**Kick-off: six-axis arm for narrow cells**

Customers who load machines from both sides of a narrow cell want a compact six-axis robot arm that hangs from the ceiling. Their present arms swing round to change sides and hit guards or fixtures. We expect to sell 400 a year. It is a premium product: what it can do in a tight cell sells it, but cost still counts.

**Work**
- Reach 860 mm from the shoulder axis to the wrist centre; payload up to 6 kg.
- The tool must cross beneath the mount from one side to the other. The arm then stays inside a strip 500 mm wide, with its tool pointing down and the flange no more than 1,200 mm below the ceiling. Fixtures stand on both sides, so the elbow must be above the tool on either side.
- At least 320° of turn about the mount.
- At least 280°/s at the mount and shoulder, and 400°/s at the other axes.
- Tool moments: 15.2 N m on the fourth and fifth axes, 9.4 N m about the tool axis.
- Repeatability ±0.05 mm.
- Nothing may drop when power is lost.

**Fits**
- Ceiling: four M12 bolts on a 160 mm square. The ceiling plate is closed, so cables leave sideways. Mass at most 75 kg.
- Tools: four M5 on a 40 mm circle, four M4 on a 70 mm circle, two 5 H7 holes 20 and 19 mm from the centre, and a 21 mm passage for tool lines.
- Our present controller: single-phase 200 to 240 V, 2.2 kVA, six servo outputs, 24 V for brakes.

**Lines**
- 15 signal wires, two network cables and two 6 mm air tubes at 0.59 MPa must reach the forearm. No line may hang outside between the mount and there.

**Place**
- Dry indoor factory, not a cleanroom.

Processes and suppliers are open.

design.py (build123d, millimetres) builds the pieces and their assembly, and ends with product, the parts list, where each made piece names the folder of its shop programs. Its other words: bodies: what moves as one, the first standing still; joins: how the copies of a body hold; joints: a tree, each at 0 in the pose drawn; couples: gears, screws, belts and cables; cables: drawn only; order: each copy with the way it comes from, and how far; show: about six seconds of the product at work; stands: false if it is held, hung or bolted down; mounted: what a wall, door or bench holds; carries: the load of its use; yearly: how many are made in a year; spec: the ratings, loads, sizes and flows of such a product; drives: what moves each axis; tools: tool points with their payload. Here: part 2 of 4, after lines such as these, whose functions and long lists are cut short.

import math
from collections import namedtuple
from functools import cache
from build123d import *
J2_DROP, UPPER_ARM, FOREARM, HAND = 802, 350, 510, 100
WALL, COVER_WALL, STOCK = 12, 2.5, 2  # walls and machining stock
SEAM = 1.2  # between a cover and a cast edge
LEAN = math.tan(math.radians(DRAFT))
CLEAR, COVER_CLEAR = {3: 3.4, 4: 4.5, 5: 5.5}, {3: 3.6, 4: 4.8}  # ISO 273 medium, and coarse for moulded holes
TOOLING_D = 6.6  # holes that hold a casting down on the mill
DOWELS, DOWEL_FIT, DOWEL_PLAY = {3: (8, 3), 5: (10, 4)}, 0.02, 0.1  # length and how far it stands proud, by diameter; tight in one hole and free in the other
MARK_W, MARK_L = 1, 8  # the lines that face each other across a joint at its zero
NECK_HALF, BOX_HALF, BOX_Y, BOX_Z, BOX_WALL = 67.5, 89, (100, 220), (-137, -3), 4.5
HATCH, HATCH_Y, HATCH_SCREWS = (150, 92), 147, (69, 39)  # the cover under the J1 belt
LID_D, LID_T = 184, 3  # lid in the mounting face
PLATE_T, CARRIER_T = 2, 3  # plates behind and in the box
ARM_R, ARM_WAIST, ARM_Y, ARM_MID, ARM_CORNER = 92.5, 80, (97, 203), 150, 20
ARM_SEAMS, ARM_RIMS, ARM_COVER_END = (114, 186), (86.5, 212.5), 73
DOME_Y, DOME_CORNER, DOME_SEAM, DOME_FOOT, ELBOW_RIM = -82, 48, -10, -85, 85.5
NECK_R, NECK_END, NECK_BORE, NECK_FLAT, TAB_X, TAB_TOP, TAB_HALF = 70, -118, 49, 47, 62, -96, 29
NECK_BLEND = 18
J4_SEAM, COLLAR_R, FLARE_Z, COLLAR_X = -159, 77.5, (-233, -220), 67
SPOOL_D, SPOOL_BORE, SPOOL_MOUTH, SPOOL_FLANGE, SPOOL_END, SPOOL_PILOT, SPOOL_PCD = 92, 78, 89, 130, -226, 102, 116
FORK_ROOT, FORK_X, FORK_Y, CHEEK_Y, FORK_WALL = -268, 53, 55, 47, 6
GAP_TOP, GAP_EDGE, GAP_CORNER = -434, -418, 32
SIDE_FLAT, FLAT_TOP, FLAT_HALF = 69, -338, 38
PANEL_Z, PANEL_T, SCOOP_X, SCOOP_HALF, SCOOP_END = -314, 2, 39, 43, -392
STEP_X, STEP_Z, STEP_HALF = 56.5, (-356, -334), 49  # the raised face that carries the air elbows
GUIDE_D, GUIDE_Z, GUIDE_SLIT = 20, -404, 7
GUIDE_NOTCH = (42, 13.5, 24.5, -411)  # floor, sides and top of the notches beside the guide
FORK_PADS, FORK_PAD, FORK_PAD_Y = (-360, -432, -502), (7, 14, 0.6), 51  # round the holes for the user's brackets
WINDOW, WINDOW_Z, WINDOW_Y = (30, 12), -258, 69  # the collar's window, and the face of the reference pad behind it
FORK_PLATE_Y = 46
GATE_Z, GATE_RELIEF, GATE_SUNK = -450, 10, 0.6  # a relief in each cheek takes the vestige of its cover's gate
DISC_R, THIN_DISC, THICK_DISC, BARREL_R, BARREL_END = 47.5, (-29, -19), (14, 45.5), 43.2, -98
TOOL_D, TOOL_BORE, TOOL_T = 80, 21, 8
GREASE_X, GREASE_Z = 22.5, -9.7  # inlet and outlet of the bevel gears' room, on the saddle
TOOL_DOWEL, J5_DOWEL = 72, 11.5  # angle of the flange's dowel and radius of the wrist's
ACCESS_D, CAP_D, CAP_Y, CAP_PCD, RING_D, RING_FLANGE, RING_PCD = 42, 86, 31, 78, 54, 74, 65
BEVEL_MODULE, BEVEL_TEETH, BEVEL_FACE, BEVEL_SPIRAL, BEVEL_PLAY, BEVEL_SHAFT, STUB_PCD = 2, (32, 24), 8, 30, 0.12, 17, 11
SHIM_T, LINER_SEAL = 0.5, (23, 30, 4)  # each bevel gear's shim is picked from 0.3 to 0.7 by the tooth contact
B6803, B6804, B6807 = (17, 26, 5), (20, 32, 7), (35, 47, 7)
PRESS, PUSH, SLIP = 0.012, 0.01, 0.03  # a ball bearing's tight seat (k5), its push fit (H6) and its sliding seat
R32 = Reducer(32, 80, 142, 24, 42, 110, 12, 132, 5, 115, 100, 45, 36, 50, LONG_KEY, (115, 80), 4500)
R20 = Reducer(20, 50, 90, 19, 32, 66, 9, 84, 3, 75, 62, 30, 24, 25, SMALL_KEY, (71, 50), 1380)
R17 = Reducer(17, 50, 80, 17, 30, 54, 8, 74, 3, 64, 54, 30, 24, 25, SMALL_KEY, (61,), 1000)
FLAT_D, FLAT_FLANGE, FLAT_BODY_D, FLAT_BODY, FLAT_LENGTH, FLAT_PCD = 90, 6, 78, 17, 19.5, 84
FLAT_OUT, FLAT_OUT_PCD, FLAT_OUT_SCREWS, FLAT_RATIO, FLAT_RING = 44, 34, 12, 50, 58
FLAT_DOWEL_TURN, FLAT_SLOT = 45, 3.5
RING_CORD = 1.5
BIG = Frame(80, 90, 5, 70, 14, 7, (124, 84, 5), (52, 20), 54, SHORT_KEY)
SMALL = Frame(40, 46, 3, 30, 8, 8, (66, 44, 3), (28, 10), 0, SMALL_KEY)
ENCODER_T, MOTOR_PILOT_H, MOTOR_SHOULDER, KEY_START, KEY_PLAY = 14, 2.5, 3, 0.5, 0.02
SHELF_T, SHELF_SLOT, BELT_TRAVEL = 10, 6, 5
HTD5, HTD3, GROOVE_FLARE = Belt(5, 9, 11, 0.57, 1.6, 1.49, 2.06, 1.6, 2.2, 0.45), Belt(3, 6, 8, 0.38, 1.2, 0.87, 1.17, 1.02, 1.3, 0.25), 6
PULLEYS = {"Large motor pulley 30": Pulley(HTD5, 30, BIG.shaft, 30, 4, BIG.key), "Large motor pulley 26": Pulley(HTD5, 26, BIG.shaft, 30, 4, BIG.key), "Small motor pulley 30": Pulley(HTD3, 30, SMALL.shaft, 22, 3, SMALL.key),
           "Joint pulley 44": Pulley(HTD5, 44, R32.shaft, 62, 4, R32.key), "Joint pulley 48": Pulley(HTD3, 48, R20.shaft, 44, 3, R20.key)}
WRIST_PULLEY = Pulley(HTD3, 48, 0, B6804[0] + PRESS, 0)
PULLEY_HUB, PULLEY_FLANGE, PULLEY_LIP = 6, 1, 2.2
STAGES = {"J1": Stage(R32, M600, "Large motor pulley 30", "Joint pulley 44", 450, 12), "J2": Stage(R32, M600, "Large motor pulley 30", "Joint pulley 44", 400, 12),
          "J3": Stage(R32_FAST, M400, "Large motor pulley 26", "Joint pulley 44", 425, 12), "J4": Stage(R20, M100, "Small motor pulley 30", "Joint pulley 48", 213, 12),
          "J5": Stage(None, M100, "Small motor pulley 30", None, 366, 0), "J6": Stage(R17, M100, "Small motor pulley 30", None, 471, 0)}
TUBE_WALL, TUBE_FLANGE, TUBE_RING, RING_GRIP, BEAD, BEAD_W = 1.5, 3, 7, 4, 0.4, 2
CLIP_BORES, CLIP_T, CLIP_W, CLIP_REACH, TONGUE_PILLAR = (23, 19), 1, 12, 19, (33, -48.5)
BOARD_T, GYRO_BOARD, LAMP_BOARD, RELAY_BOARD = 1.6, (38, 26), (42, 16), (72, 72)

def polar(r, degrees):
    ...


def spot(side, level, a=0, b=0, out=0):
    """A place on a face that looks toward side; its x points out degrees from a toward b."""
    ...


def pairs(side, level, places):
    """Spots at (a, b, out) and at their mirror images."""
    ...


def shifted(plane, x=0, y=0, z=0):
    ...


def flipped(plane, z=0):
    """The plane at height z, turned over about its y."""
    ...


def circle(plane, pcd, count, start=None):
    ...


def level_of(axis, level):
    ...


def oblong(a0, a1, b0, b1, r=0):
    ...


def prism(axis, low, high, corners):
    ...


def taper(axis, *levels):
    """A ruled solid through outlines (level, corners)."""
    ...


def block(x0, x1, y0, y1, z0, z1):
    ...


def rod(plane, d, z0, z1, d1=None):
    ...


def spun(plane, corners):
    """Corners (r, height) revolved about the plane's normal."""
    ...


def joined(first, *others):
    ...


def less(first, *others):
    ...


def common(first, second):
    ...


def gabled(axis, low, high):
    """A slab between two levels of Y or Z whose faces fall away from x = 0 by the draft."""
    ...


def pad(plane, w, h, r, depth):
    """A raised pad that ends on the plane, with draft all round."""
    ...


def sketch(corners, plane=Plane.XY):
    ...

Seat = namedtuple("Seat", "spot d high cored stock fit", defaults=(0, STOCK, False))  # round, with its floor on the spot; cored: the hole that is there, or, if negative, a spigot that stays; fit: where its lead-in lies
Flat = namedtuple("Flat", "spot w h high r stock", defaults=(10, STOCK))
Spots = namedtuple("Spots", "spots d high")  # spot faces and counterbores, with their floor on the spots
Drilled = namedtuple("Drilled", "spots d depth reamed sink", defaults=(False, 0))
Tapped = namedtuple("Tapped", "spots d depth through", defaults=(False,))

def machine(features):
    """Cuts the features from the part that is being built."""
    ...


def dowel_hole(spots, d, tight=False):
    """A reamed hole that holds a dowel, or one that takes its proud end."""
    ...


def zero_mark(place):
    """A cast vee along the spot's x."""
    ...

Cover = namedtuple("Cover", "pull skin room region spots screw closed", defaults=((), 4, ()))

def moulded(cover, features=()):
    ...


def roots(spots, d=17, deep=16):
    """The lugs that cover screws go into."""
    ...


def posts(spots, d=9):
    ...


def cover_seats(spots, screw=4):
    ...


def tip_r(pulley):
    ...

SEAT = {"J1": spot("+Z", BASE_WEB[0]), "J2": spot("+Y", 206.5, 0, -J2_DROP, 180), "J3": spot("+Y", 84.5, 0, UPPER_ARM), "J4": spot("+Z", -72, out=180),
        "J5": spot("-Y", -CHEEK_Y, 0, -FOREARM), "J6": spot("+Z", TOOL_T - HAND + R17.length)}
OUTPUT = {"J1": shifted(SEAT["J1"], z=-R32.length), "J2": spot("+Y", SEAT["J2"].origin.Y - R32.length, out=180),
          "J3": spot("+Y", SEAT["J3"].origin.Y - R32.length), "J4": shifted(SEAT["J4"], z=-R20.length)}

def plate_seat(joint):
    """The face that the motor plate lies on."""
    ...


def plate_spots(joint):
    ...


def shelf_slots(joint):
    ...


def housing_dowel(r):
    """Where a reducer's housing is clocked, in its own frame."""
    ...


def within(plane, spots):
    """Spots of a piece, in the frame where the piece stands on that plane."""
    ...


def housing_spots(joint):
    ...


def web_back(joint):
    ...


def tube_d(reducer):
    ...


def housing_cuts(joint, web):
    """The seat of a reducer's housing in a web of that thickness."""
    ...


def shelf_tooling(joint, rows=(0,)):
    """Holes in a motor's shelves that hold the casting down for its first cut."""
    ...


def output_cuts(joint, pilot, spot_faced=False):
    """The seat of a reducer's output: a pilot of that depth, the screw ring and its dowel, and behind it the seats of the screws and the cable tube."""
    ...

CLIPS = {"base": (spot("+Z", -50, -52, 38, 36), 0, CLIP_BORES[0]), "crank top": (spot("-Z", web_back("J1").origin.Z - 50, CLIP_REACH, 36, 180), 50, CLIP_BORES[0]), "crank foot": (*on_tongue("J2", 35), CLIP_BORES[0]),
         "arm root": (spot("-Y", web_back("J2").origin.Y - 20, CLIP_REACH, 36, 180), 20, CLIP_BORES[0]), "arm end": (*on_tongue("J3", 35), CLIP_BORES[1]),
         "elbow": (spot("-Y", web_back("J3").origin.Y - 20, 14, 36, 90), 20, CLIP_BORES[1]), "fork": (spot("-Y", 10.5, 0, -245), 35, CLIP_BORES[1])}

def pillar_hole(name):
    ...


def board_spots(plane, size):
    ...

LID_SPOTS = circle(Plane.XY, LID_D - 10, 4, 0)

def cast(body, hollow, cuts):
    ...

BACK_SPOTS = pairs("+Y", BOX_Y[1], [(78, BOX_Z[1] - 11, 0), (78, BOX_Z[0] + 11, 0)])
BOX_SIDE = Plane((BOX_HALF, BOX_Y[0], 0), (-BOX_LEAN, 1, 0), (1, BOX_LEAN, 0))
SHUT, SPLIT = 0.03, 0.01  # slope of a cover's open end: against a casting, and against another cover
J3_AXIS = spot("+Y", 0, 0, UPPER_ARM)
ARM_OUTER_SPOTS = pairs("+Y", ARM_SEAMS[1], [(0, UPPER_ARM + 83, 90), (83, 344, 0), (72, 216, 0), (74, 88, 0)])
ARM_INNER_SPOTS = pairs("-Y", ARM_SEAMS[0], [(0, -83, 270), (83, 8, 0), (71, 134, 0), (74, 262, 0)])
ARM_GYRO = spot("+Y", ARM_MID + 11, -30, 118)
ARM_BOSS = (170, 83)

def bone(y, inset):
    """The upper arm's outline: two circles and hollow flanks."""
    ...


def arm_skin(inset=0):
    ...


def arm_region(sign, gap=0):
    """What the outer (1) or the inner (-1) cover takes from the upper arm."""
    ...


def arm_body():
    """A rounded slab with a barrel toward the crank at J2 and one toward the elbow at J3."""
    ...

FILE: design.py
@cache
def arm_hollow():  # reducer webs, motor shelves, middle web and cover lugs
    out, back, seat, bore = OUTPUT["J2"].origin.Y, web_back("J2").origin.Y - STOCK, SEAT["J3"].origin.Y, ARM_R - WALL
    tube = tube_d(R32) / 2 - STOCK
    cup = spun(spot("+Y", 0), [(0, 260), (110, 260), (110, ARM_RIMS[1] + STOCK), (bore - 1, ARM_RIMS[1] + STOCK), (bore - 1, out + 4, 3), (R32.out_d / 2 - STOCK, out + 4), (R32.out_d / 2 - STOCK, out + STOCK), (tube, out + STOCK), (tube, back - 3), (0, back - 3)])
    floor = spun(J3_AXIS, [(0, 40), (110, 40), (110, ARM_RIMS[0] - STOCK), (R32.d / 2 + 2, ARM_RIMS[0] - STOCK), (R32.d / 2 + 2, seat - STOCK), (R32.pilot / 2 - STOCK, seat - STOCK), (R32.pilot / 2 - STOCK, seat + 12.5),
                           (bore - 2, seat + 12.5, 3), (bore - 2, 125), (0, 125)])
    room = Solid.extrude(Face(bone(ARM_SEAMS[0] - 4, WALL)), (0, ARM_SEAMS[1] - ARM_SEAMS[0] + 8, 0))
    belt_way = prism("Y", 100.5, 125, oblong(-39, 39, UPPER_ARM - 110, UPPER_ARM - 40, 4))
    motor, gyro = plate_seat("J3").origin, board_spots(ARM_GYRO, GYRO_BOARD)
    shelves = [block(s * 43, s * 100, motor.Y - 11, motor.Y + 1.5, motor.Z - 32, motor.Z + 32) for s in (1, -1)]
    ledges = [block(s * 43, s * 61, motor.Y - SHELF_T - 1.5, motor.Y - 2, motor.Z - 32, motor.Z + 32) for s in (1, -1)]
    solid = [rod(spot("+Y", 0), 2 * ARM_R - 2, back, 230), block(-100, 100, ARM_MID - 1, ARM_MID + 6, 40, 140), *[rod(s, 11, -8, 1.5, 8) for s in gyro]]
    spots = ARM_OUTER_SPOTS + ARM_INNER_SPOTS
    room = less(joined(less(room, *solid), floor, belt_way), *roots(spots), *[rod(spot(way, s * ARM_BOSS[1], ARM_MID, ARM_BOSS[0]), 12, -15, 0) for s, way in ((1, "+X"), (-1, "-X"))])
    return less(joined(less(room, *shelves), cup, arm_region(1, SEAM), arm_region(-1, SEAM)), *ledges, *posts(spots))


ARM_TOOLING = [shelf_tooling("J3"), Drilled([spot("+Y", ARM_MID + 6, x, 95) for x in (-45, 45)], TOOLING_D, 8)]
ARM_CUTS = [
    *ARM_TOOLING, Seat(spot("+Y", ARM_RIMS[1]), 2 * ARM_R + 2, 4, 2 * (ARM_R - WALL - 1)), *output_cuts("J2", 4), *cover_seats(ARM_OUTER_SPOTS), pillar_hole("arm root"),
    Spots(board_spots(ARM_GYRO, GYRO_BOARD), 12, 3), Tapped(board_spots(ARM_GYRO, GYRO_BOARD), 3, 7), Flat(plate_seat("J3"), 125, 92, 3), *shelf_slots("J3"),
    Seat(spot("-Y", ARM_RIMS[0], 0, UPPER_ARM), 2 * ARM_R + 2, 12, -R32.d), *housing_cuts("J3", 12.5), *cover_seats(ARM_INNER_SPOTS),
    Tapped([spot(way, s * ARM_BOSS[1], ARM_MID, ARM_BOSS[0]) for s, way in ((1, "+X"), (-1, "-X"))], 4, 8)]


def make_upper_arm():
    return cast(arm_body(), arm_hollow(), ARM_CUTS)


def arm_outer_cover():
    return Cover("+Y", arm_skin(), arm_skin(COVER_WALL), arm_region(1), ARM_OUTER_SPOTS)


def arm_inner_cover():
    return Cover("-Y", arm_skin(), arm_skin(COVER_WALL), arm_region(-1), ARM_INNER_SPOTS)


def make_arm_outer_cover():
    return moulded(arm_outer_cover())


def make_arm_inner_cover():
    return moulded(arm_inner_cover())


# ---------------------------------------------------------------- elbow
DOME_SPOTS = pairs("-Y", DOME_SEAM, [(*polar(83, 53), 53), (83, 0, 0), (64, -66, 0)])
BULGE_SPOTS = pairs("+Y", NECK_FLAT, [(46, -94, 0)])
ELBOW_PILOT = 9.5


def tab_faces(x):
    """The four leaning faces that the collar halves are screwed to: for the +y half, then for the -y half."""
    return [Plane((s * x, 0, 0), (-s * LEAN, t, 0), (s, t * LEAN, 0)) for t in (1, -1) for s in (1, -1)]


def tab_spots(x, places):
    return [Plane(face.origin + face.x_dir * y + Vector(0, 0, z), face.x_dir, face.z_dir) for face in tab_faces(x) for y, z in places]


UPPER_TABS = tab_spots(TAB_X, [(18, -103), (9, -111)])
LOWER_TABS = tab_spots(COLLAR_X, [(12, -243), (12, -259)])


def roof(x, half, far):
    """An outline about Z whose face at x falls away from y = 0 by the draft."""
    return [(x, 0), (x - math.copysign(half * LEAN, x), half), (far, half + 1), (far, -half - 1), (x - math.copysign(half * LEAN, x), -half)]


@cache
def elbow_skin(inset=0):
    barrel = spun(spot("+Y", 0, out=90), [(0, DOME_Y + inset), (89 - inset, DOME_Y + inset, DOME_CORNER - inset), (ARM_R - inset, DOME_SEAM + 2), (ARM_R - 0.5 - inset, ELBOW_RIM + 16), (0, ELBOW_RIM + 16)])
    whole = barrel.fuse(rod(Plane.XY, 2 * (NECK_R - inset), NECK_END - 16, -30)).solid()
    return whole.fillet(NECK_BLEND + inset, [edge for edge in whole.edges() if edge.geom_type == GeomType.BSPLINE])


def dome_region(gap=0):
    return prism("X", -150, 150, [(DOME_SEAM + gap, 150), (DOME_SEAM + gap, DOME_FOOT - gap), (DOME_SEAM - 130, DOME_FOOT - gap - 130 * SHUT), (DOME_SEAM - 130, 150)])


@cache
def elbow_body():
    """The J3 barrel blended into the J4 neck, with reference pads, recesses for the collar, and core prints."""
    keep = joined(gabled("Y", DOME_SEAM - 3, ELBOW_RIM + 6), common(gabled("Z", -200, DOME_FOOT + 8), gabled("Y", -200, 0)))
    deck_print = common(common(rod(Plane.XY, 2 * NECK_R + 8, -120, 0), gabled("Z", DOME_FOOT + 3, -32)), gabled("Y", -200, DOME_SEAM))
    end_prints = [common(rod(spot("+Y", 0), 2 * ARM_R + 2, -60, 130), gabled("Y", *span)) for span in ((DOME_SEAM - 16, DOME_SEAM + 0.5), (ELBOW_RIM + STOCK + 0.5, ELBOW_RIM + 13))]
    body = joined(common(common(elbow_skin(), keep), gabled("Z", NECK_END - 13, 200)), deck_print, *end_prints)
    pads = [pad(spot(way, s * (NECK_R + 3), 6, -84), 26, 11, 5, 10) for s, way in ((1, "+X"), (-1, "-X"))]
    front = common(pad(spot("-Y", -NECK_R - 3, 0, -104), 28, 12, 5.5, 7), gabled("Y", -NECK_R - 2, 0))
    recess = [taper("Z", (NECK_END - 20, roof(s * TAB_X, 40, s * 90)), (TAB_TOP + 1, roof(s * TAB_X, 40, s * 90))) for s in (1, -1)]
    return less(joined(body, front, *pads), *recess, zero_mark(spot("+X", ARM_R - 0.4, ELBOW_RIM + 1 - MARK_L)))


@cache
def elbow_hollow():  # reducer webs, motor shelves and cover lugs
    out, back, seat, bore = OUTPUT["J3"].origin.Y, web_back("J3").origin.Y - STOCK, SEAT["J4"].origin.Z, ARM_R - 7
    tube, deck = tube_d(R32) / 2 - STOCK, SEAT["J4"].origin.Z + 9
    cup = spun(spot("+Y", 0), [(0, 130), (110, 130), (110, ELBOW_RIM + STOCK), (bore, ELBOW_RIM + STOCK), (bore, out + ELBOW_PILOT, 3), (R32.out_d / 2 - STOCK, out + ELBOW_PILOT), (R32.out_d / 2 - STOCK, out + STOCK), (tube, out + STOCK), (tube, back - 3), (0, back - 3)])
    room = common(spun(spot("+Y", 0), [(0, -30), (bore, -30), (bore, back, 3), (0, back)]), block(-100, 100, -100, 100, deck, 100))
    neck = spun(Plane.XY, [(0, deck + 3), (R20.pilot / 2 - STOCK, deck + 3), (R20.pilot / 2 - STOCK, seat - STOCK), (NECK_BORE, seat - STOCK, 3), (NECK_BORE, NECK_END - STOCK), (100, NECK_END - STOCK), (100, -160), (0, -160)])
    bulge = less(joined(block(-80, 80, NECK_FLAT - SEAM, 110, -150, -50), block(-26, 26, 30, 60, -150, -50)), rod(spot("+Y", 0), 2 * ARM_R + 0.6, 0, 120))
    motor = plate_seat("J4").origin
    turret = less(rod(Plane.XY, 124, DOME_FOOT - 10, deck), *[rod(s, 17.5, -1, 60, 21) for s in DOME_SPOTS[-2:]])
    shelves = [prism("Z", deck - 4, motor.Z + 1.5, oblong(s * 25, s * 32, motor.Y - 15, motor.Y + 15, 3)) for s in (1, -1)]
    return less(joined(less(room, *roots(DOME_SPOTS)), cup, neck, bulge, less(dome_region(SEAM), turret)), *shelves, *posts(DOME_SPOTS + BULGE_SPOTS))


ELBOW_CUTS = [
    Seat(spot("+Y", ELBOW_RIM), 2 * ARM_R + 2, 4, 2 * (ARM_R - 7)), *output_cuts("J3", ELBOW_PILOT, spot_faced=True), *cover_seats(BULGE_SPOTS), *cover_seats(DOME_SPOTS), pillar_hole("elbow"),
    Seat(spot("-Z", NECK_END), 2 * NECK_R + 6, 4, 2 * NECK_BORE), *housing_cuts("J4", 9), Flat(plate_seat("J4"), 90, 42, 3), Tapped(plate_spots("J4"), 3, 8),
    Tapped(UPPER_TABS, 4, 9), Tapped([spot(way, s * (NECK_R + 3), y, -84) for y in (-1, 13) for s, way in ((1, "+X"), (-1, "-X"))], 3, 6),
    Tapped([spot("-Y", -NECK_R - 2, x, -104) for x in (-8, 8)], 3, 6)]


def make_elbow():
    return cast(elbow_body(), elbow_hollow(), ELBOW_CUTS)


def dome_cover():
    return Cover("-Y", elbow_skin(), elbow_skin(COVER_WALL), dome_region(), DOME_SPOTS)


def bulge_cover():
    def shape(i):
        return taper("Y", *((y, oblong(i - half, half - i, low + i, -40, r - i)) for y, half, low, r in ((NECK_FLAT - 3, 55, NECK_END + 0.5, 8), (66 - i / 2, 51, NECK_END + 2, 10), (83 - i, 30, NECK_END + 13, 12))))
    region = less(block(-120, 120, NECK_FLAT, 140, -180, 0), rod(spot("+Y", 0), 2 * ARM_R + 4, NECK_FLAT - 5, 145, 2 * ARM_R - 0.5))
    return Cover("+Y", shape(0), shape(COVER_WALL), region, BULGE_SPOTS)


def make_elbow_dome():
    return moulded(dome_cover())


def make_elbow_cover():
    return moulded(bulge_cover())


# ---------------------------------------------------------------- collars round J4
def collar_region(top, bottom):
    return prism("X", -150, 150, [(0.3, top - 80 * 0.01), (0.3, bottom + 80 * 0.01), (130, bottom - 50 * 0.01), (130, top + 50 * 0.01)])


def between(x, half, z0, z1):
    """What lies between the two leaning faces at x."""
    return prism("Z", z0, z1, [(x, 0), (x - half * LEAN, half), (half * LEAN - x, half), (-x, 0), (half * LEAN - x, -half), (x - half * LEAN, -half)])


def upper_collar():
    top, bottom = NECK_END - 0.4, J4_SEAM + 0.4
    tabs = common(between(TAB_X + COVER_WALL, TAB_HALF, top - 2, TAB_TOP + 5), prism("X", -100, 100, [(-5, top - 3), (40, top - 3), (40, TAB_TOP - 0.8), (-5, TAB_TOP)]))
    ring = lambda i: common(rod(Plane.XY, 2 * (NECK_R - i), bottom - 10, top + 10), prism("X", -100, 100, [(-80, bottom - 9), (80, bottom - 9), (80, top - 0.8 - i), (-80, top + 0.8 - i)]))
    opening = joined(rod(Plane.XY, 2 * TAB_X - 4, top - 5, top + 5), between(TAB_X, TAB_HALF, top - 5, TAB_TOP + 5))
    skin = joined(ring(0), tabs)
    return Cover("+Y", skin, joined(ring(COVER_WALL), common(opening, skin)), collar_region(TAB_TOP + 10, bottom))


def lower_collar(bump):
    top, bottom = J4_SEAM - 0.4, FORK_ROOT + 0.4

    def shape(i):
        body = spun(Plane.XY, [(0, top + 10), (NECK_R - i, top + 10), (NECK_R - i, FLARE_Z[1] - i / 3, 4 + i), (COLLAR_R - i, FLARE_Z[0] - i / 3, 6 - i), (COLLAR_R - i, bottom - 10), (0, bottom - 10)])
        hump = taper("Y", (52, oblong(i - 44, 44 - i, FLARE_Z[0] - 12, -168 - i, 30 - i)), (COLLAR_R - 1 - i, oblong(i / 2 - 22, 22 - i / 2, FLARE_Z[0] - 8, -190 - i / 2, 14 - i / 2)))
        return joined(body, common(hump, rod(Plane.XY, 2 * (COLLAR_R - 0.4 - i), bottom, top))) if bump else body

    def recess(s, i):
        floor = lambda y: s * (COLLAR_X + COVER_WALL - i - y * LEAN)
        return taper("Y", *((y, oblong(floor(y), s * 100, FORK_ROOT + 3.5 - i - y * LEAN, FLARE_Z[0] - 3 + i + y * LEAN)) for y in (3.5 - 3 * i, 50)))
    sunk = lambda y, grow=0: pad(spot("-Y", y, 0, WINDOW_Z), WINDOW[0] + 4 * grow, WINDOW[1] + 4 * grow, 2 + grow, 10)
    outside, inside = (sunk(COLLAR_R - 1.5), sunk(COLLAR_R - 3.7, 1)) if bump else (sunk(WINDOW_Y + 1), sunk(WINDOW_Y + 1))
    skin = less(shape(0), recess(1, 0), recess(-1, 0), outside)
    return Cover("+Y", skin, less(shape(COVER_WALL), recess(1, COVER_WALL), recess(-1, COVER_WALL), inside), collar_region(top, bottom))


def collar_holes(spots):
    return [Drilled([shifted(s, z=COVER_WALL) for s in spots[:4]], CLEAR[4], COVER_WALL + 0.5)]


def make_upper_collar():
    return moulded(upper_collar(), collar_holes(UPPER_TABS))


def make_lower_collar():
    return moulded(lower_collar(False), collar_holes(LOWER_TABS))


def make_humped_collar():
    return moulded(lower_collar(True), collar_holes(LOWER_TABS))


# ---------------------------------------------------------------- spool between the J4 output and the fork
SPOOL_T = 8
SPOOL_SPOTS = circle(spot("+Z", SPOOL_END), SPOOL_PCD, 8)
SPOOL_TOP = OUTPUT["J4"].origin.Z + 2.5
SPOOL_DOWEL = spot("+Z", SPOOL_END, SPOOL_PCD / 2)


@cache
def spool_body():
    stem = spun(Plane.XY, [(0, SPOOL_TOP + 16), (SPOOL_D / 2, SPOOL_TOP + 16), (SPOOL_D / 2, SPOOL_END + SPOOL_T + 10), (SPOOL_D / 2 + 5, SPOOL_END + SPOOL_T), (SPOOL_D / 2 + 5, SPOOL_END), (0, SPOOL_END)])
    flange = common(rod(Plane.XY, SPOOL_FLANGE, SPOOL_END - 30, SPOOL_END + 30), gabled("Z", SPOOL_END - 16, SPOOL_END + SPOOL_T + 3))
    return joined(common(stem, gabled("Z", -300, SPOOL_TOP + 13)), flange)


@cache
def spool_hollow():
    tube, back, out = tube_d(R20) / 2 - STOCK, web_back("J4").origin.Z - STOCK, OUTPUT["J4"].origin.Z
    return spun(Plane.XY, [(0, -60), (60, -60), (60, SPOOL_TOP + STOCK), (R20.out_d / 2 - STOCK, SPOOL_TOP + STOCK), (R20.out_d / 2 - STOCK, out + STOCK), (tube, out + STOCK), (tube, back), (SPOOL_BORE / 2, back, 3),
                           (SPOOL_BORE / 2, SPOOL_END + SPOOL_T + 6), (SPOOL_MOUTH / 2, SPOOL_END + 4), (SPOOL_MOUTH / 2, SPOOL_END - 2.5 - STOCK), (SPOOL_PILOT / 2 + STOCK, SPOOL_END - 2.5 - STOCK),
                           (SPOOL_PILOT / 2 + STOCK, SPOOL_END - STOCK), (80, SPOOL_END - STOCK), (80, -280), (0, -280)])


SPOOL_CUTS = [Seat(spot("+Z", SPOOL_TOP), SPOOL_D + 6, 4, R20.out_d - 2 * STOCK), *output_cuts("J4", 2.5),
              Seat(spot("-Z", SPOOL_END - 2.5), SPOOL_PILOT + 10, 4, SPOOL_MOUTH), Seat(spot("-Z", SPOOL_END), SPOOL_FLANGE + 6, 6, -SPOOL_PILOT + 0.15, 2.5),
              Spots([shifted(s, z=SPOOL_T) for s in SPOOL_SPOTS], 11, 5), Drilled([flipped(s) for s in SPOOL_SPOTS], CLEAR[5], SPOOL_T + STOCK + 2), dowel_hole([flipped(SPOOL_DOWEL)], 5)]


def make_spool():
    return cast(spool_body(), spool_hollow(), SPOOL_CUTS)


# ---------------------------------------------------------------- fork
SIDE_PLACES = [(46, FORK_ROOT - 9, 0), (46, -408, 0), (46, -FOREARM, 0), (0, -FOREARM - 46, 270)]
SIDE_SPOTS = pairs("+Y", FORK_Y, SIDE_PLACES)
HOOD_SPOTS = pairs("+X", FORK_X, [(45, -289, 0)])
PANEL_SPOTS = pairs("+X", FORK_X, [(43.2, -305, 0)])
AIR_SPOTS = [spot("-X", -STEP_X, y, z, out) for y, z, out in ((-36, -296, -20), (-35, -314, -20))]
FLAT_SPOTS = circle(spot("-Y", 3.5 - FORK_Y, 0, -FOREARM), FLAT_PCD, 8)
DOWEL_SPOTS = circle(spot("-Y", -FORK_Y, 0, -FOREARM), FLAT_PCD, 2, FLAT_DOWEL_TURN)
RING_SEAT = spot("+Y", FORK_Y - 3, 0, -FOREARM)
ROOT_R, CLIP_PAD = (SPOOL_FLANGE + 1) / 2, shifted(CLIPS["fork"][0], z=-CLIPS["fork"][1])
BRACKET_SPOTS = [spot(way, s * (FORK_X + FORK_PAD[2]), t * FORK_PAD_Y, z) for z in FORK_PADS for t in (1, -1) for s, way in ((1, "+X"), (-1, "-X"))]


def guide(s):
    """The slanted way that leads the tool lines from a face of the fork to the wrist centre."""
    return Plane((s * FORK_X, 0, GUIDE_Z), (0, 1, 0), (s, 0, 1))


def stadium(y, r, top):
    """The fork's outline seen along J5."""
    at = level_of("Y", y)
    return Wire([Edge.make_three_point_arc(at(-r, -FOREARM), at(0, -FOREARM - r), at(r, -FOREARM)), *Wire.make_polygon([at(r, -FOREARM), at(r, top), at(-r, top), at(-r, -FOREARM)], close=False).edges()])


@cache
def fork_body():
    """Root ring and two cheeks, with the scoop in front of the user panel and the raised face behind."""
    arms = common(common(Solid.extrude(Face(stadium(-70, FORK_X, FORK_ROOT + 4)), (0, 140, 0)), gabled("Y", -FORK_Y - 3, FORK_Y + 3)), joined(gabled("Z", -700, FORK_ROOT + 0.4), rod(Plane.XY, 2 * ROOT_R, -280, -260)))
    ring = common(rod(Plane.XY, 2 * ROOT_R, -300, -200), gabled("Z", FORK_ROOT - 0.5, SPOOL_END + 13))
    pads = common(between(COLLAR_X, 20, -300, -200), gabled("Z", FORK_ROOT + 0.5, FLARE_Z[0] - 2))
    cone = common(rod(spot("-Z", FORK_ROOT), 2 * 64.5, -1, 26, 2 * 54.5), prism("Z", -320, -250, [(-80, -37), (-40, -38), (-40, 38), (-80, 37)]))
    step = taper("X", (0.5 - FORK_X, oblong(-STEP_HALF - 1, STEP_HALF + 1, STEP_Z[0] - 3, FORK_ROOT - 1, 2)), (-STEP_X, oblong(-STEP_HALF, STEP_HALF, STEP_Z[1], FORK_ROOT - 2, 2)))
    scoop = common(prism("Y", -60, 60, [(SCOOP_X, PANEL_Z + 6), (SCOOP_X, PANEL_Z - 26, 120), (FORK_X + 1, SCOOP_END - 4), (80, SCOOP_END - 4), (80, PANEL_Z + 6)]),
                   taper("X", (30, oblong(-SCOOP_HALF + 1, SCOOP_HALF - 1, -420, PANEL_Z - 0.4, 2)), (70, oblong(-SCOOP_HALF - 1, SCOOP_HALF + 1, -421, PANEL_Z + 0.6, 2))))
    reference = common(pad(spot("+Y", WINDOW_Y + 1, 0, WINDOW_Z), WINDOW[0] - 4, WINDOW[1] - 3, 4, 8), gabled("Y", 0, WINDOW_Y))
    ovals = [pad(s, *FORK_PAD[:2], 3.4, 2) for s in BRACKET_SPOTS]
    return less(joined(arms, ring, pads, cone, step, reference, *ovals), scoop, zero_mark(spot("+X", FORK_X, CHEEK_Y - 0.5, -FOREARM)))


@cache
def fork_hollow():  # room and shelves for the wrist motors
    inner, bore = FORK_X - FORK_WALL, SPOOL_PILOT / 2 - STOCK
    room = common(prism("Z", -413, FORK_ROOT + 6, oblong(-inner, inner, -CHEEK_Y, CHEEK_Y, 14)),
                  prism("Y", -60, 60, [(-60, -250), (60, -250), (60, PANEL_Z + 5), (SCOOP_X - FORK_WALL, PANEL_Z + 5), (SCOOP_X - FORK_WALL, PANEL_Z - 30), (inner - 2, -398), (36, -414), (-36, -414), (-60, -398)]))
    room = common(room, spun(Plane.XY, [(0, -250), (bore - 1, -250), (bore - 1, FORK_ROOT - 4), (70, FORK_ROOT - 24), (70, -430), (0, -430)]))
    root = spun(Plane.XY, [(0, -190), (80, -190), (80, SPOOL_END + STOCK), (bore, SPOOL_END + STOCK), (bore, SPOOL_END - 5), (bore + 2.5, SPOOL_END - 8), (bore + 2.5, FORK_ROOT + 12), (bore - 6, FORK_ROOT + 3), (0, FORK_ROOT + 3)])
    windows = prism("Y", -70, 70, oblong(-34.5, 34.5, -411, -305, 5))
    mouth = prism("X", 20, 70, oblong(-37.5, 37.5, PANEL_Z - 1, FORK_ROOT - 10, 3))
    arch = lambda top: [(-CHEEK_Y, top, GAP_CORNER), (CHEEK_Y, top, GAP_CORNER), (CHEEK_Y, -600), (-CHEEK_Y, -600)]
    slope = (GAP_EDGE - GAP_TOP) / (FORK_X - 30)
    gap = taper("X", (-60, arch(GAP_EDGE + 7 * slope)), (-30, arch(GAP_TOP)), (30, arch(GAP_TOP)), (60, arch(GAP_EDGE + 7 * slope)))
    gap = less(gap, rod(SEAT["J5"], FLAT_D + 2, -1.5, 3))
    shelves = [Solid.extrude(sketch(oblong(s * 22.5, s * 60, -17, 17, 3), shifted(plate_seat(j), z=1.5)), plate_seat(j).z_dir * -10) for j in ("J5", "J6") for s in (1, -1)]
    solid = [*shelves, *[rod(guide(s), GUIDE_D + 11, -70, 30) for s in (1, -1)], *[rod(shifted(s, z=-14), 14, -1, 14) for s in SIDE_SPOTS[:4] + pairs("-Y", -FORK_Y, SIDE_PLACES[:2])]]
    slits = [prism("Y", -GUIDE_SLIT / 2, GUIDE_SLIT / 2, [(s * (FORK_X + 4), GUIDE_Z + 4), (s * (FORK_X - 40), GUIDE_Z - 40), (s * (FORK_X + 4), GUIDE_Z - 40)]) for s in (1, -1)]
    cheeks = [rod(RING_SEAT, RING_D - 2 * STOCK, -10, 20), rod(SEAT["J5"], B6804[1] - 2 * STOCK, -5, 25)]
    floor, near, far, top = GUIDE_NOTCH
    notches = [prism("X", s * floor, s * 58, oblong(t * near, t * far, top - 22, top, 4)) for s in (1, -1) for t in (1, -1)]
    return joined(less(joined(room, windows), *solid), less(root, rod(CLIP_PAD, 12, -9, 0)), mouth, gap, *cheeks, *slits, *notches, *[rod(guide(s), GUIDE_D, -62, 20) for s in (1, -1)])


FORK_CUTS = [
    *(Flat(spot(way, s * FORK_Y, 0, FORK_ROOT - 160.5), 124, 320, 5, 0, 3) for s, way in ((1, "+Y"), (-1, "-Y"))),
    *(Flat(spot(way, s * (FORK_Y - GATE_SUNK), s * FORK_X, GATE_Z), GATE_RELIEF, GATE_RELIEF, 2, 4, GATE_SUNK) for s, way in ((1, "+Y"), (-1, "-Y"))),
    *(f for j in ("J5", "J6") for f in (Flat(plate_seat(j), 69, 48, 12, 4), Tapped(plate_spots(j), 3, 8.5, True))),
    Seat(RING_SEAT, RING_FLANGE + 0.6, 4, RING_D - 2 * STOCK, 3), Seat(shifted(RING_SEAT, z=-6), RING_D, 7, RING_D - 2 * STOCK, 6, 6), Tapped(circle(RING_SEAT, RING_PCD, 4, 0), 3, 5, True),
    Seat(shifted(SEAT["J5"], z=-2.5), B6804[1] + SLIP, 12, B6804[1] - 2 * STOCK, 10.5, 10.5), Spots(FLAT_SPOTS, 8, 4), Drilled(FLAT_SPOTS, CLEAR[3], 6), Drilled(DOWEL_SPOTS, 3 - DOWEL_FIT, 9.5, True),
    Tapped(SIDE_SPOTS[:4] + pairs("-Y", -FORK_Y, SIDE_PLACES[:2]), 3, 7.5), Tapped(SIDE_SPOTS[4:] + pairs("-Y", -FORK_Y, SIDE_PLACES[2:]), 3, 8, True),
    Seat(spot("+Z", SPOOL_END), SPOOL_FLANGE + 8, 4, SPOOL_PILOT - 2 * STOCK), Seat(spot("+Z", SPOOL_END - 7.5), SPOOL_PILOT + 0.02, 9, SPOOL_PILOT - 2 * STOCK, 7.5, 7.5), Tapped(SPOOL_SPOTS, 5, 13), dowel_hole([SPOOL_DOWEL], 5, tight=True),
    Tapped([spot("+Y", ROOT_R, 0, CLIP_PAD.origin.Z)], 4, ROOT_R - CLIP_PAD.origin.Y, True), Drilled([spot("-Y", -ROOT_R, 0, CLIP_PAD.origin.Z)], 12, 16),  # the clip's pillar, and the way for its spanner
    Flat(spot("-Z", -FOREARM + 46, 0, 10 - CHEEK_Y), 130, 20, 110, 10, 92),
    Tapped(LOWER_TABS, 4, 9), Tapped(HOOD_SPOTS, 3, 7.5), Tapped(PANEL_SPOTS, 3, 7), Tapped(AIR_SPOTS, 12, 14, True),
    Tapped(BRACKET_SPOTS, 3, 5), Tapped(pairs("+Y", WINDOW_Y, [(7, WINDOW_Z, 0)]), 3, 6)]


def make_fork():
    return cast(fork_body(), fork_hollow(), FORK_CUTS)

def side_cover():
    def shape(i):
        r = COLLAR_R + 4 - i
        crown = spun(spot("+Z", -FOREARM, 0, -4, 270), [(0, -r), (r, -r, r), (r, FOREARM + FORK_ROOT + 30), (0, FOREARM + FORK_ROOT + 30)])
        flat = taper("Y", *((SIDE_FLAT + rise - i, oblong(-r, r, -700, FLAT_TOP - FLAT_HALF + r, r)) for rise, r in ((0, FLAT_HALF), (12, FLAT_HALF + 60))))
        return less(common(Solid.make_loft([stadium(FORK_Y - 3, FORK_X - 0.2 - i, FORK_ROOT + 20), stadium(FORK_Y + 30, FORK_X - 1.2 - i, FORK_ROOT + 20)], ruled=True), crown), flat)
    region = prism("X", -120, 120, [(FORK_Y, -640), (FORK_Y, FORK_ROOT - 1.2), (FORK_Y + 80, FORK_ROOT + 0.8), (FORK_Y + 80, -640)])
    return Cover("+Y", shape(0), shape(2), region, SIDE_SPOTS, 3)


def hood_cover():
    def shape(i):
        sides = taper("X", (FORK_X - 3, oblong(i - FORK_Y + 2, FORK_Y - 2 - i, -340, -250)), (FORK_X + 40, oblong(i - FORK_Y + 3, FORK_Y - 3 - i, -340, -250)))
        return common(rod(Plane.XY, 2 * (COLLAR_R - i), -345, -245), sides)
    region = prism("Y", -120, 120, [(FORK_X, PANEL_Z - 3), (FORK_X, FORK_ROOT - 1.2), (FORK_X + 80, FORK_ROOT + 0.8), (FORK_X + 80, PANEL_Z - 5)])
    return Cover("+X", shape(0), shape(2), region, HOOD_SPOTS, 3)


def make_fork_cover():
    return moulded(side_cover())


def make_panel_hood():
    return moulded(hood_cover())


# ---------------------------------------------------------------- wrist housing
J5_OUT = spot("-Y", FLAT_LENGTH - CHEEK_Y)
J5_WEB = spot("+Y", J5_OUT.origin.Y + 3.5)
J5_SCREWS, WRIST_DOWEL = circle(J5_WEB, FLAT_OUT_PCD, FLAT_OUT_SCREWS), shifted(J5_OUT, J5_DOWEL)
CAP_SEAT = spot("+Y", CAP_Y - SHIM_T)
GREASE_SPOTS = pairs("+Z", GREASE_Z, [(GREASE_X, (THIN_DISC[1] + THICK_DISC[0]) / 2, 0)])
PINION_ROOM, PINION_TOP, WHEEL_ROOM, CAP_DEEP = 52.6, -23.5, 69, THICK_DISC[1] - CAP_SEAT.origin.Y


@cache
def wrist_body():
    """Two discs on J5, and a saddle that joins them to the J6 barrel."""
    discs = [common(rod(spot("+Y", 0), 2 * DISC_R, -60, 70), gabled("Y", low, high)) for low, high in ((THIN_DISC[0] - 3, THIN_DISC[1] + 0.5), (THICK_DISC[0] - 0.5, THICK_DISC[1] + 3))]
    barrel = common(spun(Plane.XY, [(0, -120), (BARREL_R, -120), (BARREL_R, -50, 5), (33, -40), (0, -40)]), gabled("Z", BARREL_END - 12, 0))
    saddle = taper("Y", *((y, [(-44, -46), (0, -47), (44, -46), (45.5, -44), (45.5, -34), (41, -32), (41, -24), (26, -10), (0, -9), (-26, -10), (-41, -24), (-41, -32), (-45.5, -34), (-45.5, -44)]) for y in (THIN_DISC[0], THICK_DISC[1])))
    return less(joined(barrel, *discs, common(saddle, gabled("Y", THIN_DISC[1] - 3, THICK_DISC[0] + 3))), zero_mark(spot("+X", DISC_R, THICK_DISC[1] + 1 - MARK_L)))


@cache
def wrist_hollow():  # rooms for the J6 reducer and the greased bevel gears
    seat = SEAT["J6"].origin.Z
    barrel = spun(Plane.XY, [(0, -130), (60, -130), (60, BARREL_END - STOCK), (TOOL_D / 2 - 1.5, BARREL_END - STOCK), (TOOL_D / 2 - 1.5, seat - STOCK), (PINION_ROOM / 2 - STOCK, seat - STOCK), (PINION_ROOM / 2 - STOCK, PINION_TOP - STOCK), (0, PINION_TOP - STOCK)])
    disc = spun(spot("+Y", 0), [(0, 70), (CAP_D / 2 - STOCK, 70), (CAP_D / 2 - STOCK, CAP_Y + STOCK), (WHEEL_ROOM / 2 - STOCK, CAP_Y + STOCK), (WHEEL_ROOM / 2 - STOCK, THICK_DISC[0] + 3 + STOCK), (ACCESS_D / 2 - STOCK, THICK_DISC[0] + 3 + STOCK),
                                (ACCESS_D / 2 - STOCK, THIN_DISC[1] - 2), (0, THIN_DISC[1] - 2)])
    return joined(barrel, disc)


WRIST_CUTS = [
    Seat(spot("+Y", THICK_DISC[1]), 2 * DISC_R + 4, 5, CAP_D - 2 * STOCK, 3), Seat(CAP_SEAT, CAP_D, 16, WHEEL_ROOM - 2 * STOCK, CAP_DEEP, CAP_DEEP), Seat(spot("+Y", THICK_DISC[0] + 3), WHEEL_ROOM, 15, ACCESS_D - 2 * STOCK, 14),
    Seat(J5_WEB, ACCESS_D, 42, 0, 41), Drilled(J5_SCREWS, CLEAR[3], 9), Tapped(circle(CAP_SEAT, CAP_PCD, 4), 3, 7),
    Seat(spot("-Y", THIN_DISC[0]), 2 * DISC_R + 1, 16, 0, 10), Seat(J5_OUT, FLAT_OUT + 0.04, 2.5, 0, 1.5, 1.5), dowel_hole([WRIST_DOWEL], 3, tight=True),
    Seat(spot("-Z", BARREL_END), 2 * BARREL_R + 4, 4, TOOL_D - 3), Seat(flipped(SEAT["J6"]), TOOL_D + 1, 37, PINION_ROOM - 2 * STOCK, 36), Seat(flipped(SEAT["J6"], R17.pilot_h + 0.5), R17.pilot + 0.06, 10, PINION_ROOM - 2 * STOCK, 8.5, 8.5),
    Seat(spot("-Z", PINION_TOP), PINION_ROOM, 31, 0, 30), Drilled([spot("-Z", PINION_TOP)], tube_d(R17), 8), Tapped(housing_spots("J6"), 3, 9),
    dowel_hole(within(SEAT["J6"], [flipped(housing_dowel(R17))]), 3), Tapped(GREASE_SPOTS, 6, GREASE_Z - PINION_TOP, True), Flat(spot("+Y", BARREL_R - 0.4, 0, BARREL_END + MARK_L / 2), MARK_W, MARK_L + 1, 2, MARK_W / 2, 0.4),
    Tapped([spot(way, s * 45.5, y, -39) for y in (-9, 4) for s, way in ((1, "+X"), (-1, "-X"))], 3, 6)]


def make_wrist_housing():
    return cast(wrist_body(), wrist_hollow(), WRIST_CUTS)


# ---------------------------------------------------------------- turned pieces but for the tool flange
def turned(profile, features=(), grooves=()):
    with BuildPart() as part:
        revolve(sketch(profile, Plane.XZ), Axis.Z)
        for groove in grooves:
            revolve(sketch(oblong(*groove), Plane.XZ), Axis.Z, mode=Mode.SUBTRACT)
        machine(features)
    return part.part


def set_screw_spots(pulley):
    """One set screw, on the key."""
    return [spot("+X", pulley.hub / 2, 0, PULLEY_HUB / 2, 90)]


def pulley_profile(pulley):
    bore, hub, tip, start = pulley.bore / 2, pulley.hub / 2, tip_r(pulley), PULLEY_HUB + PULLEY_FLANGE
    end, lip = start + pulley.belt.face, round(tip + PULLEY_LIP, 1)
    return [(bore + 0.3, 0), (hub - 0.3, 0), (hub, 0.3), (hub, PULLEY_HUB), (lip, PULLEY_HUB), (lip, start), (tip, start), (tip, end - 0.4), (tip - 0.4, end), (bore + 0.3, end), (bore, end - 0.3), (bore, 0.3)]


def pulley_cuts(pulley):
    return [Tapped(set_screw_spots(pulley), pulley.set_screw, (pulley.hub - pulley.bore) / 2 + 0.3, True)]


def keyway(bore, key):
    """Width of a hub's keyway, and its floor from the axis."""
    return key.side + KEY_PLAY, bore / 2 + key.in_hub


def cut_keyway(bore, key, z0, z1, turn=0):
    wide, floor = keyway(bore, key)
    add(Solid.extrude(sketch(oblong(0, floor, -wide / 2, wide / 2), spot("+Z", z0, out=turn)), (0, 0, z1 - z0)), mode=Mode.SUBTRACT)


def groove(pulley):
    """The corners of the HTD groove on +x, clockwise: a round root, flared flanks, and rounded tips that run out on the rim."""
    belt, rim, flare = pulley.belt, tip_r(pulley), math.radians(GROOVE_FLARE)
    apex = rim - belt.depth + belt.groove - belt.groove / math.sin(flare)
    turn = math.degrees(flare - math.asin(apex * math.sin(flare) / rim))
    tip = Vector(polar(rim, turn))
    land = tip + Vector(polar(1.5 * belt.tip, turn + 90))
    return [(land.X, land.Y), (tip.X, tip.Y, belt.tip), (apex, 0, belt.groove), (tip.X, -tip.Y, belt.tip), (land.X, -land.Y)]


def toothed(profile, pulley, start, features):
    """A pulley whose grooves run from height start over the belt's face."""
    belt = pulley.belt
    with BuildPart() as part:
        revolve(sketch(profile, Plane.XZ), Axis.Z)
        with BuildSketch(Plane.XY.offset(start)):
            with PolarLocations(0, pulley.teeth):
                add(sketch([*groove(pulley), (tip_r(pulley) + 1, 0)]))
        extrude(amount=belt.face, dir=(0, 0, 1), mode=Mode.SUBTRACT)
        if pulley.key:
            cut_keyway(pulley.bore, pulley.key, -1, start + belt.face + 1)
        machine(features)
    return part.part


def make_pulley(name):
    pulley = PULLEYS[name]
    return toothed(pulley_profile(pulley), pulley, PULLEY_HUB + PULLEY_FLANGE, pulley_cuts(pulley))  # one flange each, on opposite sides of the belt


STUB_FACE, STUB_PILOT = 46, 5
WRIST_TEETH = FORK_PLATE_Y + MOTOR_SHOULDER + PULLEY_HUB + PULLEY_FLANGE - STUB_FACE
WRIST_PULLEY_END = WRIST_TEETH + HTD3.face + PULLEY_FLANGE
WRIST_PULLEY_SPOTS = circle(Plane.XY.offset(WRIST_PULLEY_END - 4), STUB_PCD, 3, 0)
WRIST_PULLEY_CUTS = [Drilled(WRIST_PULLEY_SPOTS, CLEAR[3], WRIST_PULLEY_END - 3.5)]


def wrist_pulley_profile():
    """On J5 the hub runs in a bearing in the cheek, which takes the belt's pull."""
    pilot, hub, tip, end = STUB_PILOT / 2 - 0.02, WRIST_PULLEY.hub / 2, tip_r(WRIST_PULLEY), WRIST_PULLEY_END
    lip = round(tip + PULLEY_LIP, 1)
    return [(0, -2.5), (pilot - 0.4, -2.5), (pilot, -2.1), (pilot, 0), (hub - 0.4, 0), (hub, 0.4), (hub, WRIST_TEETH - 1), (hub + 1.5, WRIST_TEETH - 1), (hub + 1.5, WRIST_TEETH), (tip - 0.4, WRIST_TEETH), (tip, WRIST_TEETH + 0.4), (tip, end - PULLEY_FLANGE), (lip, end - PULLEY_FLANGE),
            (lip, end), (9, end), (9, end - 4), (0, end - 4)]


def make_wrist_pulley():
    return toothed(wrist_pulley_profile(), WRIST_PULLEY, WRIST_TEETH, WRIST_PULLEY_CUTS)


def tube_length(joint):
    stage = STAGES[joint]
    return stage.web + stage.reducer.length + stage.reducer.tail + 1 + RING_GRIP


def tube_profile(joint):
    r, end = tube_d(STAGES[joint].reducer) / 2, tube_length(joint)
    return [(r - TUBE_WALL + 1.5, -TUBE_FLANGE), (r + 9.5, -TUBE_FLANGE), (r + 9.5, 0), (r, 0), (r, end - 1), (r - BEAD - 0.1, end), (r - TUBE_WALL, end), (r - TUBE_WALL, 1.5 - TUBE_FLANGE)]


def tube_groove(joint):
    """The groove that the ring's bead snaps into: radius of its floor, of its mouth, and its ends."""
    r, start = tube_d(STAGES[joint].reducer) / 2, tube_length(joint) - RING_GRIP
    return r - BEAD - 0.05, r, start - 0.4, start + BEAD_W + 0.1


def tube_cuts(joint):
    return [Drilled(circle(flipped(Plane.XY, -TUBE_FLANGE), tube_d(STAGES[joint].reducer) + 11, 3, 90), CLEAR[3], TUBE_FLANGE + 0.5)]


def make_cable_tube(joint):
    return turned(tube_profile(joint), tube_cuts(joint), [tube_groove(joint)])


def ring_profile(joint):
    r = tube_d(STAGES[joint].reducer) / 2
    grip, bore = r - BEAD, r - TUBE_WALL
    return [(grip + 0.3, 0), (r + 4, 0), (r + 4, TUBE_RING - 1), (r + 3, TUBE_RING), (bore + 2, TUBE_RING), (bore, TUBE_RING - 2), (bore, RING_GRIP), (grip, RING_GRIP), (grip, 0.3)]


def ring_groove(joint):
    r = tube_d(STAGES[joint].reducer) / 2
    return r + 0.05, r - BEAD, BEAD_W, RING_GRIP


def make_tube_ring(joint):
    return turned(ring_profile(joint), grooves=[ring_groove(joint)])


WHEEL_WEB, SHAFT_PCD, JOURNAL = (23, 29), 23.5, (BEVEL_SHAFT + PRESS) / 2
BEVEL_SHAFT_PROFILE = [(0, WHEEL_WEB[0] - 2.5), (15, WHEEL_WEB[0] - 2.5), (15, WHEEL_WEB[0]), (JOURNAL, WHEEL_WEB[0]), (JOURNAL, STUB_FACE - 0.4), (BEVEL_SHAFT / 2 - 0.4, STUB_FACE), (0, STUB_FACE)]
WHEEL_SPOTS = circle(flipped(Plane.XY, WHEEL_WEB[0] - 2.5), SHAFT_PCD, 4)
BEVEL_SHAFT_CUTS = [Drilled(WHEEL_SPOTS, CLEAR[3], 3), Drilled([spot("+Z", STUB_FACE)], STUB_PILOT, 4, True), Tapped(circle(spot("+Z", STUB_FACE), STUB_PCD, 3, 0), 3, 6)]


def make_bevel_shaft():
    return turned(BEVEL_SHAFT_PROFILE, BEVEL_SHAFT_CUTS)


# The two 6803s are pressed on the shaft and pushed into the cap; the bevel wheel and the pulley hold them against the cap's rib.
CAP_T, CORD_DEEP, CAP_RING = 6, 0.78 * RING_CORD, CAP_D - 2 * RING_CORD
CAP_BORE, CAP_STUB, RING_BORE = (B6803[1] + PUSH) / 2, (B6807[0] + PRESS) / 2, (B6807[1] + SLIP) / 2
CAP_PROFILE = [(CAP_BORE + 0.3, CAP_Y), (CAP_D / 2 - 0.5, CAP_Y), (CAP_D / 2 - 0.04, CAP_Y + 0.5), (CAP_D / 2 - 0.04, CAP_Y + CAP_T), (19, CAP_Y + CAP_T), (19, STUB_FACE - B6807[2]), (CAP_STUB, STUB_FACE - B6807[2]),
               (CAP_STUB, STUB_FACE - 0.4), (CAP_STUB - 0.4, STUB_FACE), (CAP_BORE + 0.3, STUB_FACE), (CAP_BORE, STUB_FACE - 0.3), (CAP_BORE, STUB_FACE - B6803[2]), (11.7, STUB_FACE - B6803[2]),
               (11.7, CAP_Y + B6803[2]), (CAP_BORE, CAP_Y + B6803[2]), (CAP_BORE, CAP_Y + 0.3)]
CAP_CUTS = [Drilled(circle(spot("+Z", CAP_Y + CAP_T), CAP_PCD, 4), CLEAR[3], CAP_T + 0.5)]
CAP_GROOVE = (CAP_D / 2 - CORD_DEEP, CAP_D / 2, CAP_Y + 2, CAP_Y + 4)


def make_bearing_cap():
    return turned(CAP_PROFILE, CAP_CUTS, [CAP_GROOVE])


# The J5 reducer alone places the wrist: the second bearing slides in its ring, and the ring centres on it before its screws are tightened.
RING_END = STUB_FACE - RING_SEAT.origin.Y - B6807[2]
RING_LEDGE = RING_END + B6807[2] + 0.5
CHEEK_RING_PROFILE = [(RING_BORE + 0.4, RING_END), (RING_D / 2 - 0.6, RING_END), (RING_D / 2 - 0.1, RING_END + 0.5), (RING_D / 2 - 0.1, 0), (RING_FLANGE / 2, 0), (RING_FLANGE / 2, 3), (22, 3), (22, RING_LEDGE),
                      (RING_BORE, RING_LEDGE), (RING_BORE, RING_END + 0.4)]
CHEEK_RING_CUTS = [Drilled(circle(spot("+Z", 3), RING_PCD, 4, 0), CLEAR[3], 3.5)]


def make_cheek_ring():
    return turned(CHEEK_RING_PROFILE, CHEEK_RING_CUTS)


TOOL_FACE, HEAD_SUNK = spot("-Z", 0), 3.4
TOOL_SCREW_ANGLES = [90 * quarter + 18 * k for quarter in range(4) for k in range(4)]
TOOL_SCREWS = [shifted(TOOL_FACE, *polar(R17.out_pcd / 2, a), -HEAD_SUNK) for a in TOOL_SCREW_ANGLES]
FLANGE_DOWEL = flipped(shifted(TOOL_FACE, *polar(R17.out_pcd / 2, TOOL_DOWEL)), -TOOL_T)
TOOL_PROFILE = [(TOOL_BORE / 2 + 1, 0), (TOOL_D / 2 - 0.5, 0), (TOOL_D / 2, 0.5), (TOOL_D / 2, TOOL_T + 1.5), (R17.out_d / 2 + 0.4, TOOL_T + 1.5), (R17.out_d / 2 + 0.03, TOOL_T + 1.1), (R17.out_d / 2 + 0.03, TOOL_T),
                (tube_d(R17) / 2 + 0.5, TOOL_T), (tube_d(R17) / 2 + 0.2, TOOL_T - 0.3), (tube_d(R17) / 2 + 0.2, 3), (TOOL_BORE / 2, 3), (TOOL_BORE / 2, 1)]
TOOL_CUTS = [Spots(TOOL_SCREWS, 6, HEAD_SUNK + 1), Drilled(TOOL_SCREWS, CLEAR[3], TOOL_T - HEAD_SUNK + 0.5), Tapped(circle(TOOL_FACE, 40, 4), 5, TOOL_T, True), Tapped(circle(TOOL_FACE, 70, 4, 0), 4, TOOL_T + 1.5, True),
             Drilled([shifted(TOOL_FACE, 0, 20), shifted(TOOL_FACE, 0, -19)], 5, 5, True), Drilled([shifted(TOOL_FACE, *polar(37, a)) for a in (-30.5, 160.5)], 2, 5, True),
             dowel_hole([FLANGE_DOWEL], 3, tight=True)]


def make_tool_flange():
    return turned(TOOL_PROFILE, TOOL_CUTS)


# The liner is glued into the roof of the bevel gears' room and stands still; the J6 output's lip seal runs on its hard anodised face.
LINER_FOOT, LINER_R = 3.5 - HAND, tube_d(R17) / 2 - 0.03
LINER_LENGTH, LINER_COLLAR = -ACCESS_D / 2 - LINER_FOOT, PINION_TOP - LINER_FOOT
LINER_PROFILE = [(TOOL_BORE / 2, 0), (LINER_R - 0.5, 0), (LINER_R, 1.5), (LINER_R, LINER_COLLAR - 2), (LINER_R + 2.5, LINER_COLLAR - 2), (LINER_R + 2.5, LINER_COLLAR), (LINER_R, LINER_COLLAR),
                 (LINER_R, LINER_LENGTH - 0.3), (LINER_R - 0.3, LINER_LENGTH), (TOOL_BORE / 2 + 0.3, LINER_LENGTH), (TOOL_BORE / 2, LINER_LENGTH - 0.3)]


def make_flange_liner():
    return turned(LINER_PROFILE)


# ---------------------------------------------------------------- sheet pieces
def sheet(blank, thickness, features=()):
    with BuildPart() as part:
        extrude(blank, thickness, dir=(0, 0, 1))
        machine(features)
    return part.part


def on_top(thickness, places):
    return [spot("+Z", thickness, *p) for p in places]


def lid_blank():
    with BuildSketch() as blank:
        Circle(LID_D / 2)
    return blank.sketch


LID_CUTS = [Drilled([shifted(s, z=LID_T) for s in LID_SPOTS], CLEAR[3], LID_T + 0.5, False, 6.9)]


def make_base_lid():
    return sheet(lid_blank(), LID_T, LID_CUTS)


def hatch_blank():
    with BuildSketch() as blank:
        RectangleRounded(*HATCH, 4)
        with GridLocations(2 * HATCH_SCREWS[0], 2 * HATCH_SCREWS[1], 2, 2):
            Circle(CLEAR[3] / 2, mode=Mode.SUBTRACT)
    return blank.sketch


def make_box_hatch():
    return sheet(hatch_blank(), PLATE_T)


def shim_blank():
    with BuildSketch() as blank:
        Circle(CAP_D / 2 - 0.25)
        Circle(WHEEL_ROOM / 2 + 0.5, mode=Mode.SUBTRACT)
        with PolarLocations(CAP_PCD / 2, 4, 45):
            Circle(CLEAR[3] / 2, mode=Mode.SUBTRACT)
    return blank.sketch


def make_cap_shim():
    return sheet(shim_blank(), SHIM_T)


def motor_plate_blank(frame):
    """The large plate's tongue lies over the belt and keeps the harness off it; its slots are in the casting."""
    w, h = frame.plate[0] / 2, frame.plate[1] / 2
    tongue = [(-w, -h, 4), (-39, -h, 3), (-39, -frame.tongue, 6), (39, -frame.tongue, 6), (39, -h, 3), (w, -h, 4)] if frame.tongue else [(-w, -h, 4), (w, -h, 4)]
    with BuildSketch() as blank:
        add(sketch([*tongue, (w, h, 2 * frame.screw), (-w, h, 2 * frame.screw)]))
        Circle(frame.pilot / 2 + 0.2, mode=Mode.SUBTRACT)
        if frame is SMALL:
            with GridLocations(2 * frame.slots[0], 2 * frame.slots[1], 2, 2):
                SlotOverall(CLEAR[frame.screw] + BELT_TRAVEL, CLEAR[frame.screw], rotation=90, mode=Mode.SUBTRACT)
    return blank.sketch


def motor_plate_cuts(frame):
    t, (x, y) = frame.plate[2], frame.slots
    pillars = Tapped(on_top(t, [(s * TONGUE_PILLAR[0], TONGUE_PILLAR[1]) for s in (1, -1)]), 4, t, True)
    feet = Tapped(on_top(t, [(a * x, b * y) for a in (1, -1) for b in (1, -1)]), frame.screw, t, True)
    return [Tapped(circle(spot("+Z", t), frame.pcd, 4), frame.screw, t, True), *([pillars, feet] if frame is BIG else [])]


def make_motor_plate(frame):
    return sheet(motor_plate_blank(frame), frame.plate[2], motor_plate_cuts(frame))


BACK = spot("+Y", BOX_Y[1], 0, sum(BOX_Z) / 2)
DSUB_HOLE, DSUB_PITCH, JACK_HOLE, INLET_D, RELEASE_D, BULKHEAD_D = (28.8, 11.4), 33.3, (15, 14.7), 32, 16, 12  # panel cut-outs for a front-mounted DA-15 to IEC 60807, RJ45, M32, M16 and M12
BACK_DSUBS, BACK_JACKS, BACK_AIR, BACK_RELEASE = [(-52, -44), (-52, -22)], [(-41, 1), (-65, 1)], [(-35, 26), (-35, 48)], (-61, 39)
INLET_MIDDLE, INLET_PLATE, INLET_WINDOW, CLINCH_D = (24, 3), (92, 102), (72, 88), 4.2
PANEL_FLAT, STUD_D, STUD_LENGTH, BACK_STUD, INLET_STUD = 1, 4, 10, (-72, 19), (52, -4)  # the flat that clocks a round connector, and each plate's earth stud
INLETS = [(INLET_MIDDLE[0], INLET_MIDDLE[1] + y) for y in (-21, 21)]
INLET_SCREWS = [(INLET_MIDDLE[0] + x, INLET_MIDDLE[1] + y) for x in (-39, 39) for y in (-46, 46)]


def dsub_screws(places):
    return [(x + s * DSUB_PITCH / 2, y) for x, y in places for s in (1, -1)]


def dee(wide, high, r=2):
    """The outline of a D-sub's shell, whose sides lean 10 degrees."""
    reach = wide / 2 + r * (1 / math.tan(math.radians(40)) - 1)
    foot = reach - high * math.tan(math.radians(10))
    return sketch([(-reach, high / 2, r), (-foot, -high / 2, r), (foot, -high / 2, r), (reach, high / 2, r)])


def flatted(d, play=0):
    """The section of a round connector's panel thread."""
    with BuildSketch() as section:
        Circle(d / 2 + play)
        with Locations((d / 2 + play - PANEL_FLAT, 0)):
            Rectangle(d, d, align=(Align.MIN, Align.CENTER), mode=Mode.SUBTRACT)
    return section.sketch


def connector_plate_blank():
    with BuildSketch() as blank:
        RectangleRounded(2 * BOX_HALF - 5, BOX_Z[1] - BOX_Z[0] - 5, 4)
        with GridLocations(2 * BACK_SPOTS[0].origin.X, BOX_Z[1] - BOX_Z[0] - 22, 2, 2):
            Circle(CLEAR[4] / 2, mode=Mode.SUBTRACT)
        with Locations(INLET_MIDDLE):
            RectangleRounded(*INLET_WINDOW, 4, mode=Mode.SUBTRACT)
        with Locations(*BACK_DSUBS):
            add(dee(*DSUB_HOLE), mode=Mode.SUBTRACT)
        with Locations(*dsub_screws(BACK_DSUBS)):
            Circle(CLEAR[3] / 2, mode=Mode.SUBTRACT)
        with Locations(*BACK_JACKS):
            Rectangle(*JACK_HOLE, mode=Mode.SUBTRACT)
        with Locations(*BACK_AIR):
            Circle(BULKHEAD_D / 2 + 0.2, mode=Mode.SUBTRACT)
        with Locations(BACK_RELEASE):
            add(flatted(RELEASE_D, 0.2), mode=Mode.SUBTRACT)
    return blank.sketch


CONNECTOR_PLATE_CUTS = [Drilled(on_top(PLATE_T, INLET_SCREWS), CLINCH_D, PLATE_T + 0.5), Drilled(on_top(PLATE_T, [BACK_STUD]), STUD_D, PLATE_T + 0.5)]


def make_connector_plate():
    return sheet(connector_plate_blank(), PLATE_T, CONNECTOR_PLATE_CUTS)


def inlet_plate_blank():
    with BuildSketch() as blank:
        with Locations(INLET_MIDDLE):
            RectangleRounded(*INLET_PLATE, 5)
        with Locations(*INLETS):
            add(flatted(INLET_D, 0.2), mode=Mode.SUBTRACT)
        with Locations(*INLET_SCREWS):
            Circle(CLEAR[3] / 2, mode=Mode.SUBTRACT)
    return blank.sketch


INLET_PLATE_CUTS = [Drilled(on_top(PLATE_T, [INLET_STUD]), STUD_D, PLATE_T + 0.5)]


def make_inlet_plate():
    return sheet(inlet_plate_blank(), PLATE_T, INLET_PLATE_CUTS)


CARRIER = flipped(shifted(BOX_SIDE, 67, -60), -BOX_WALL)
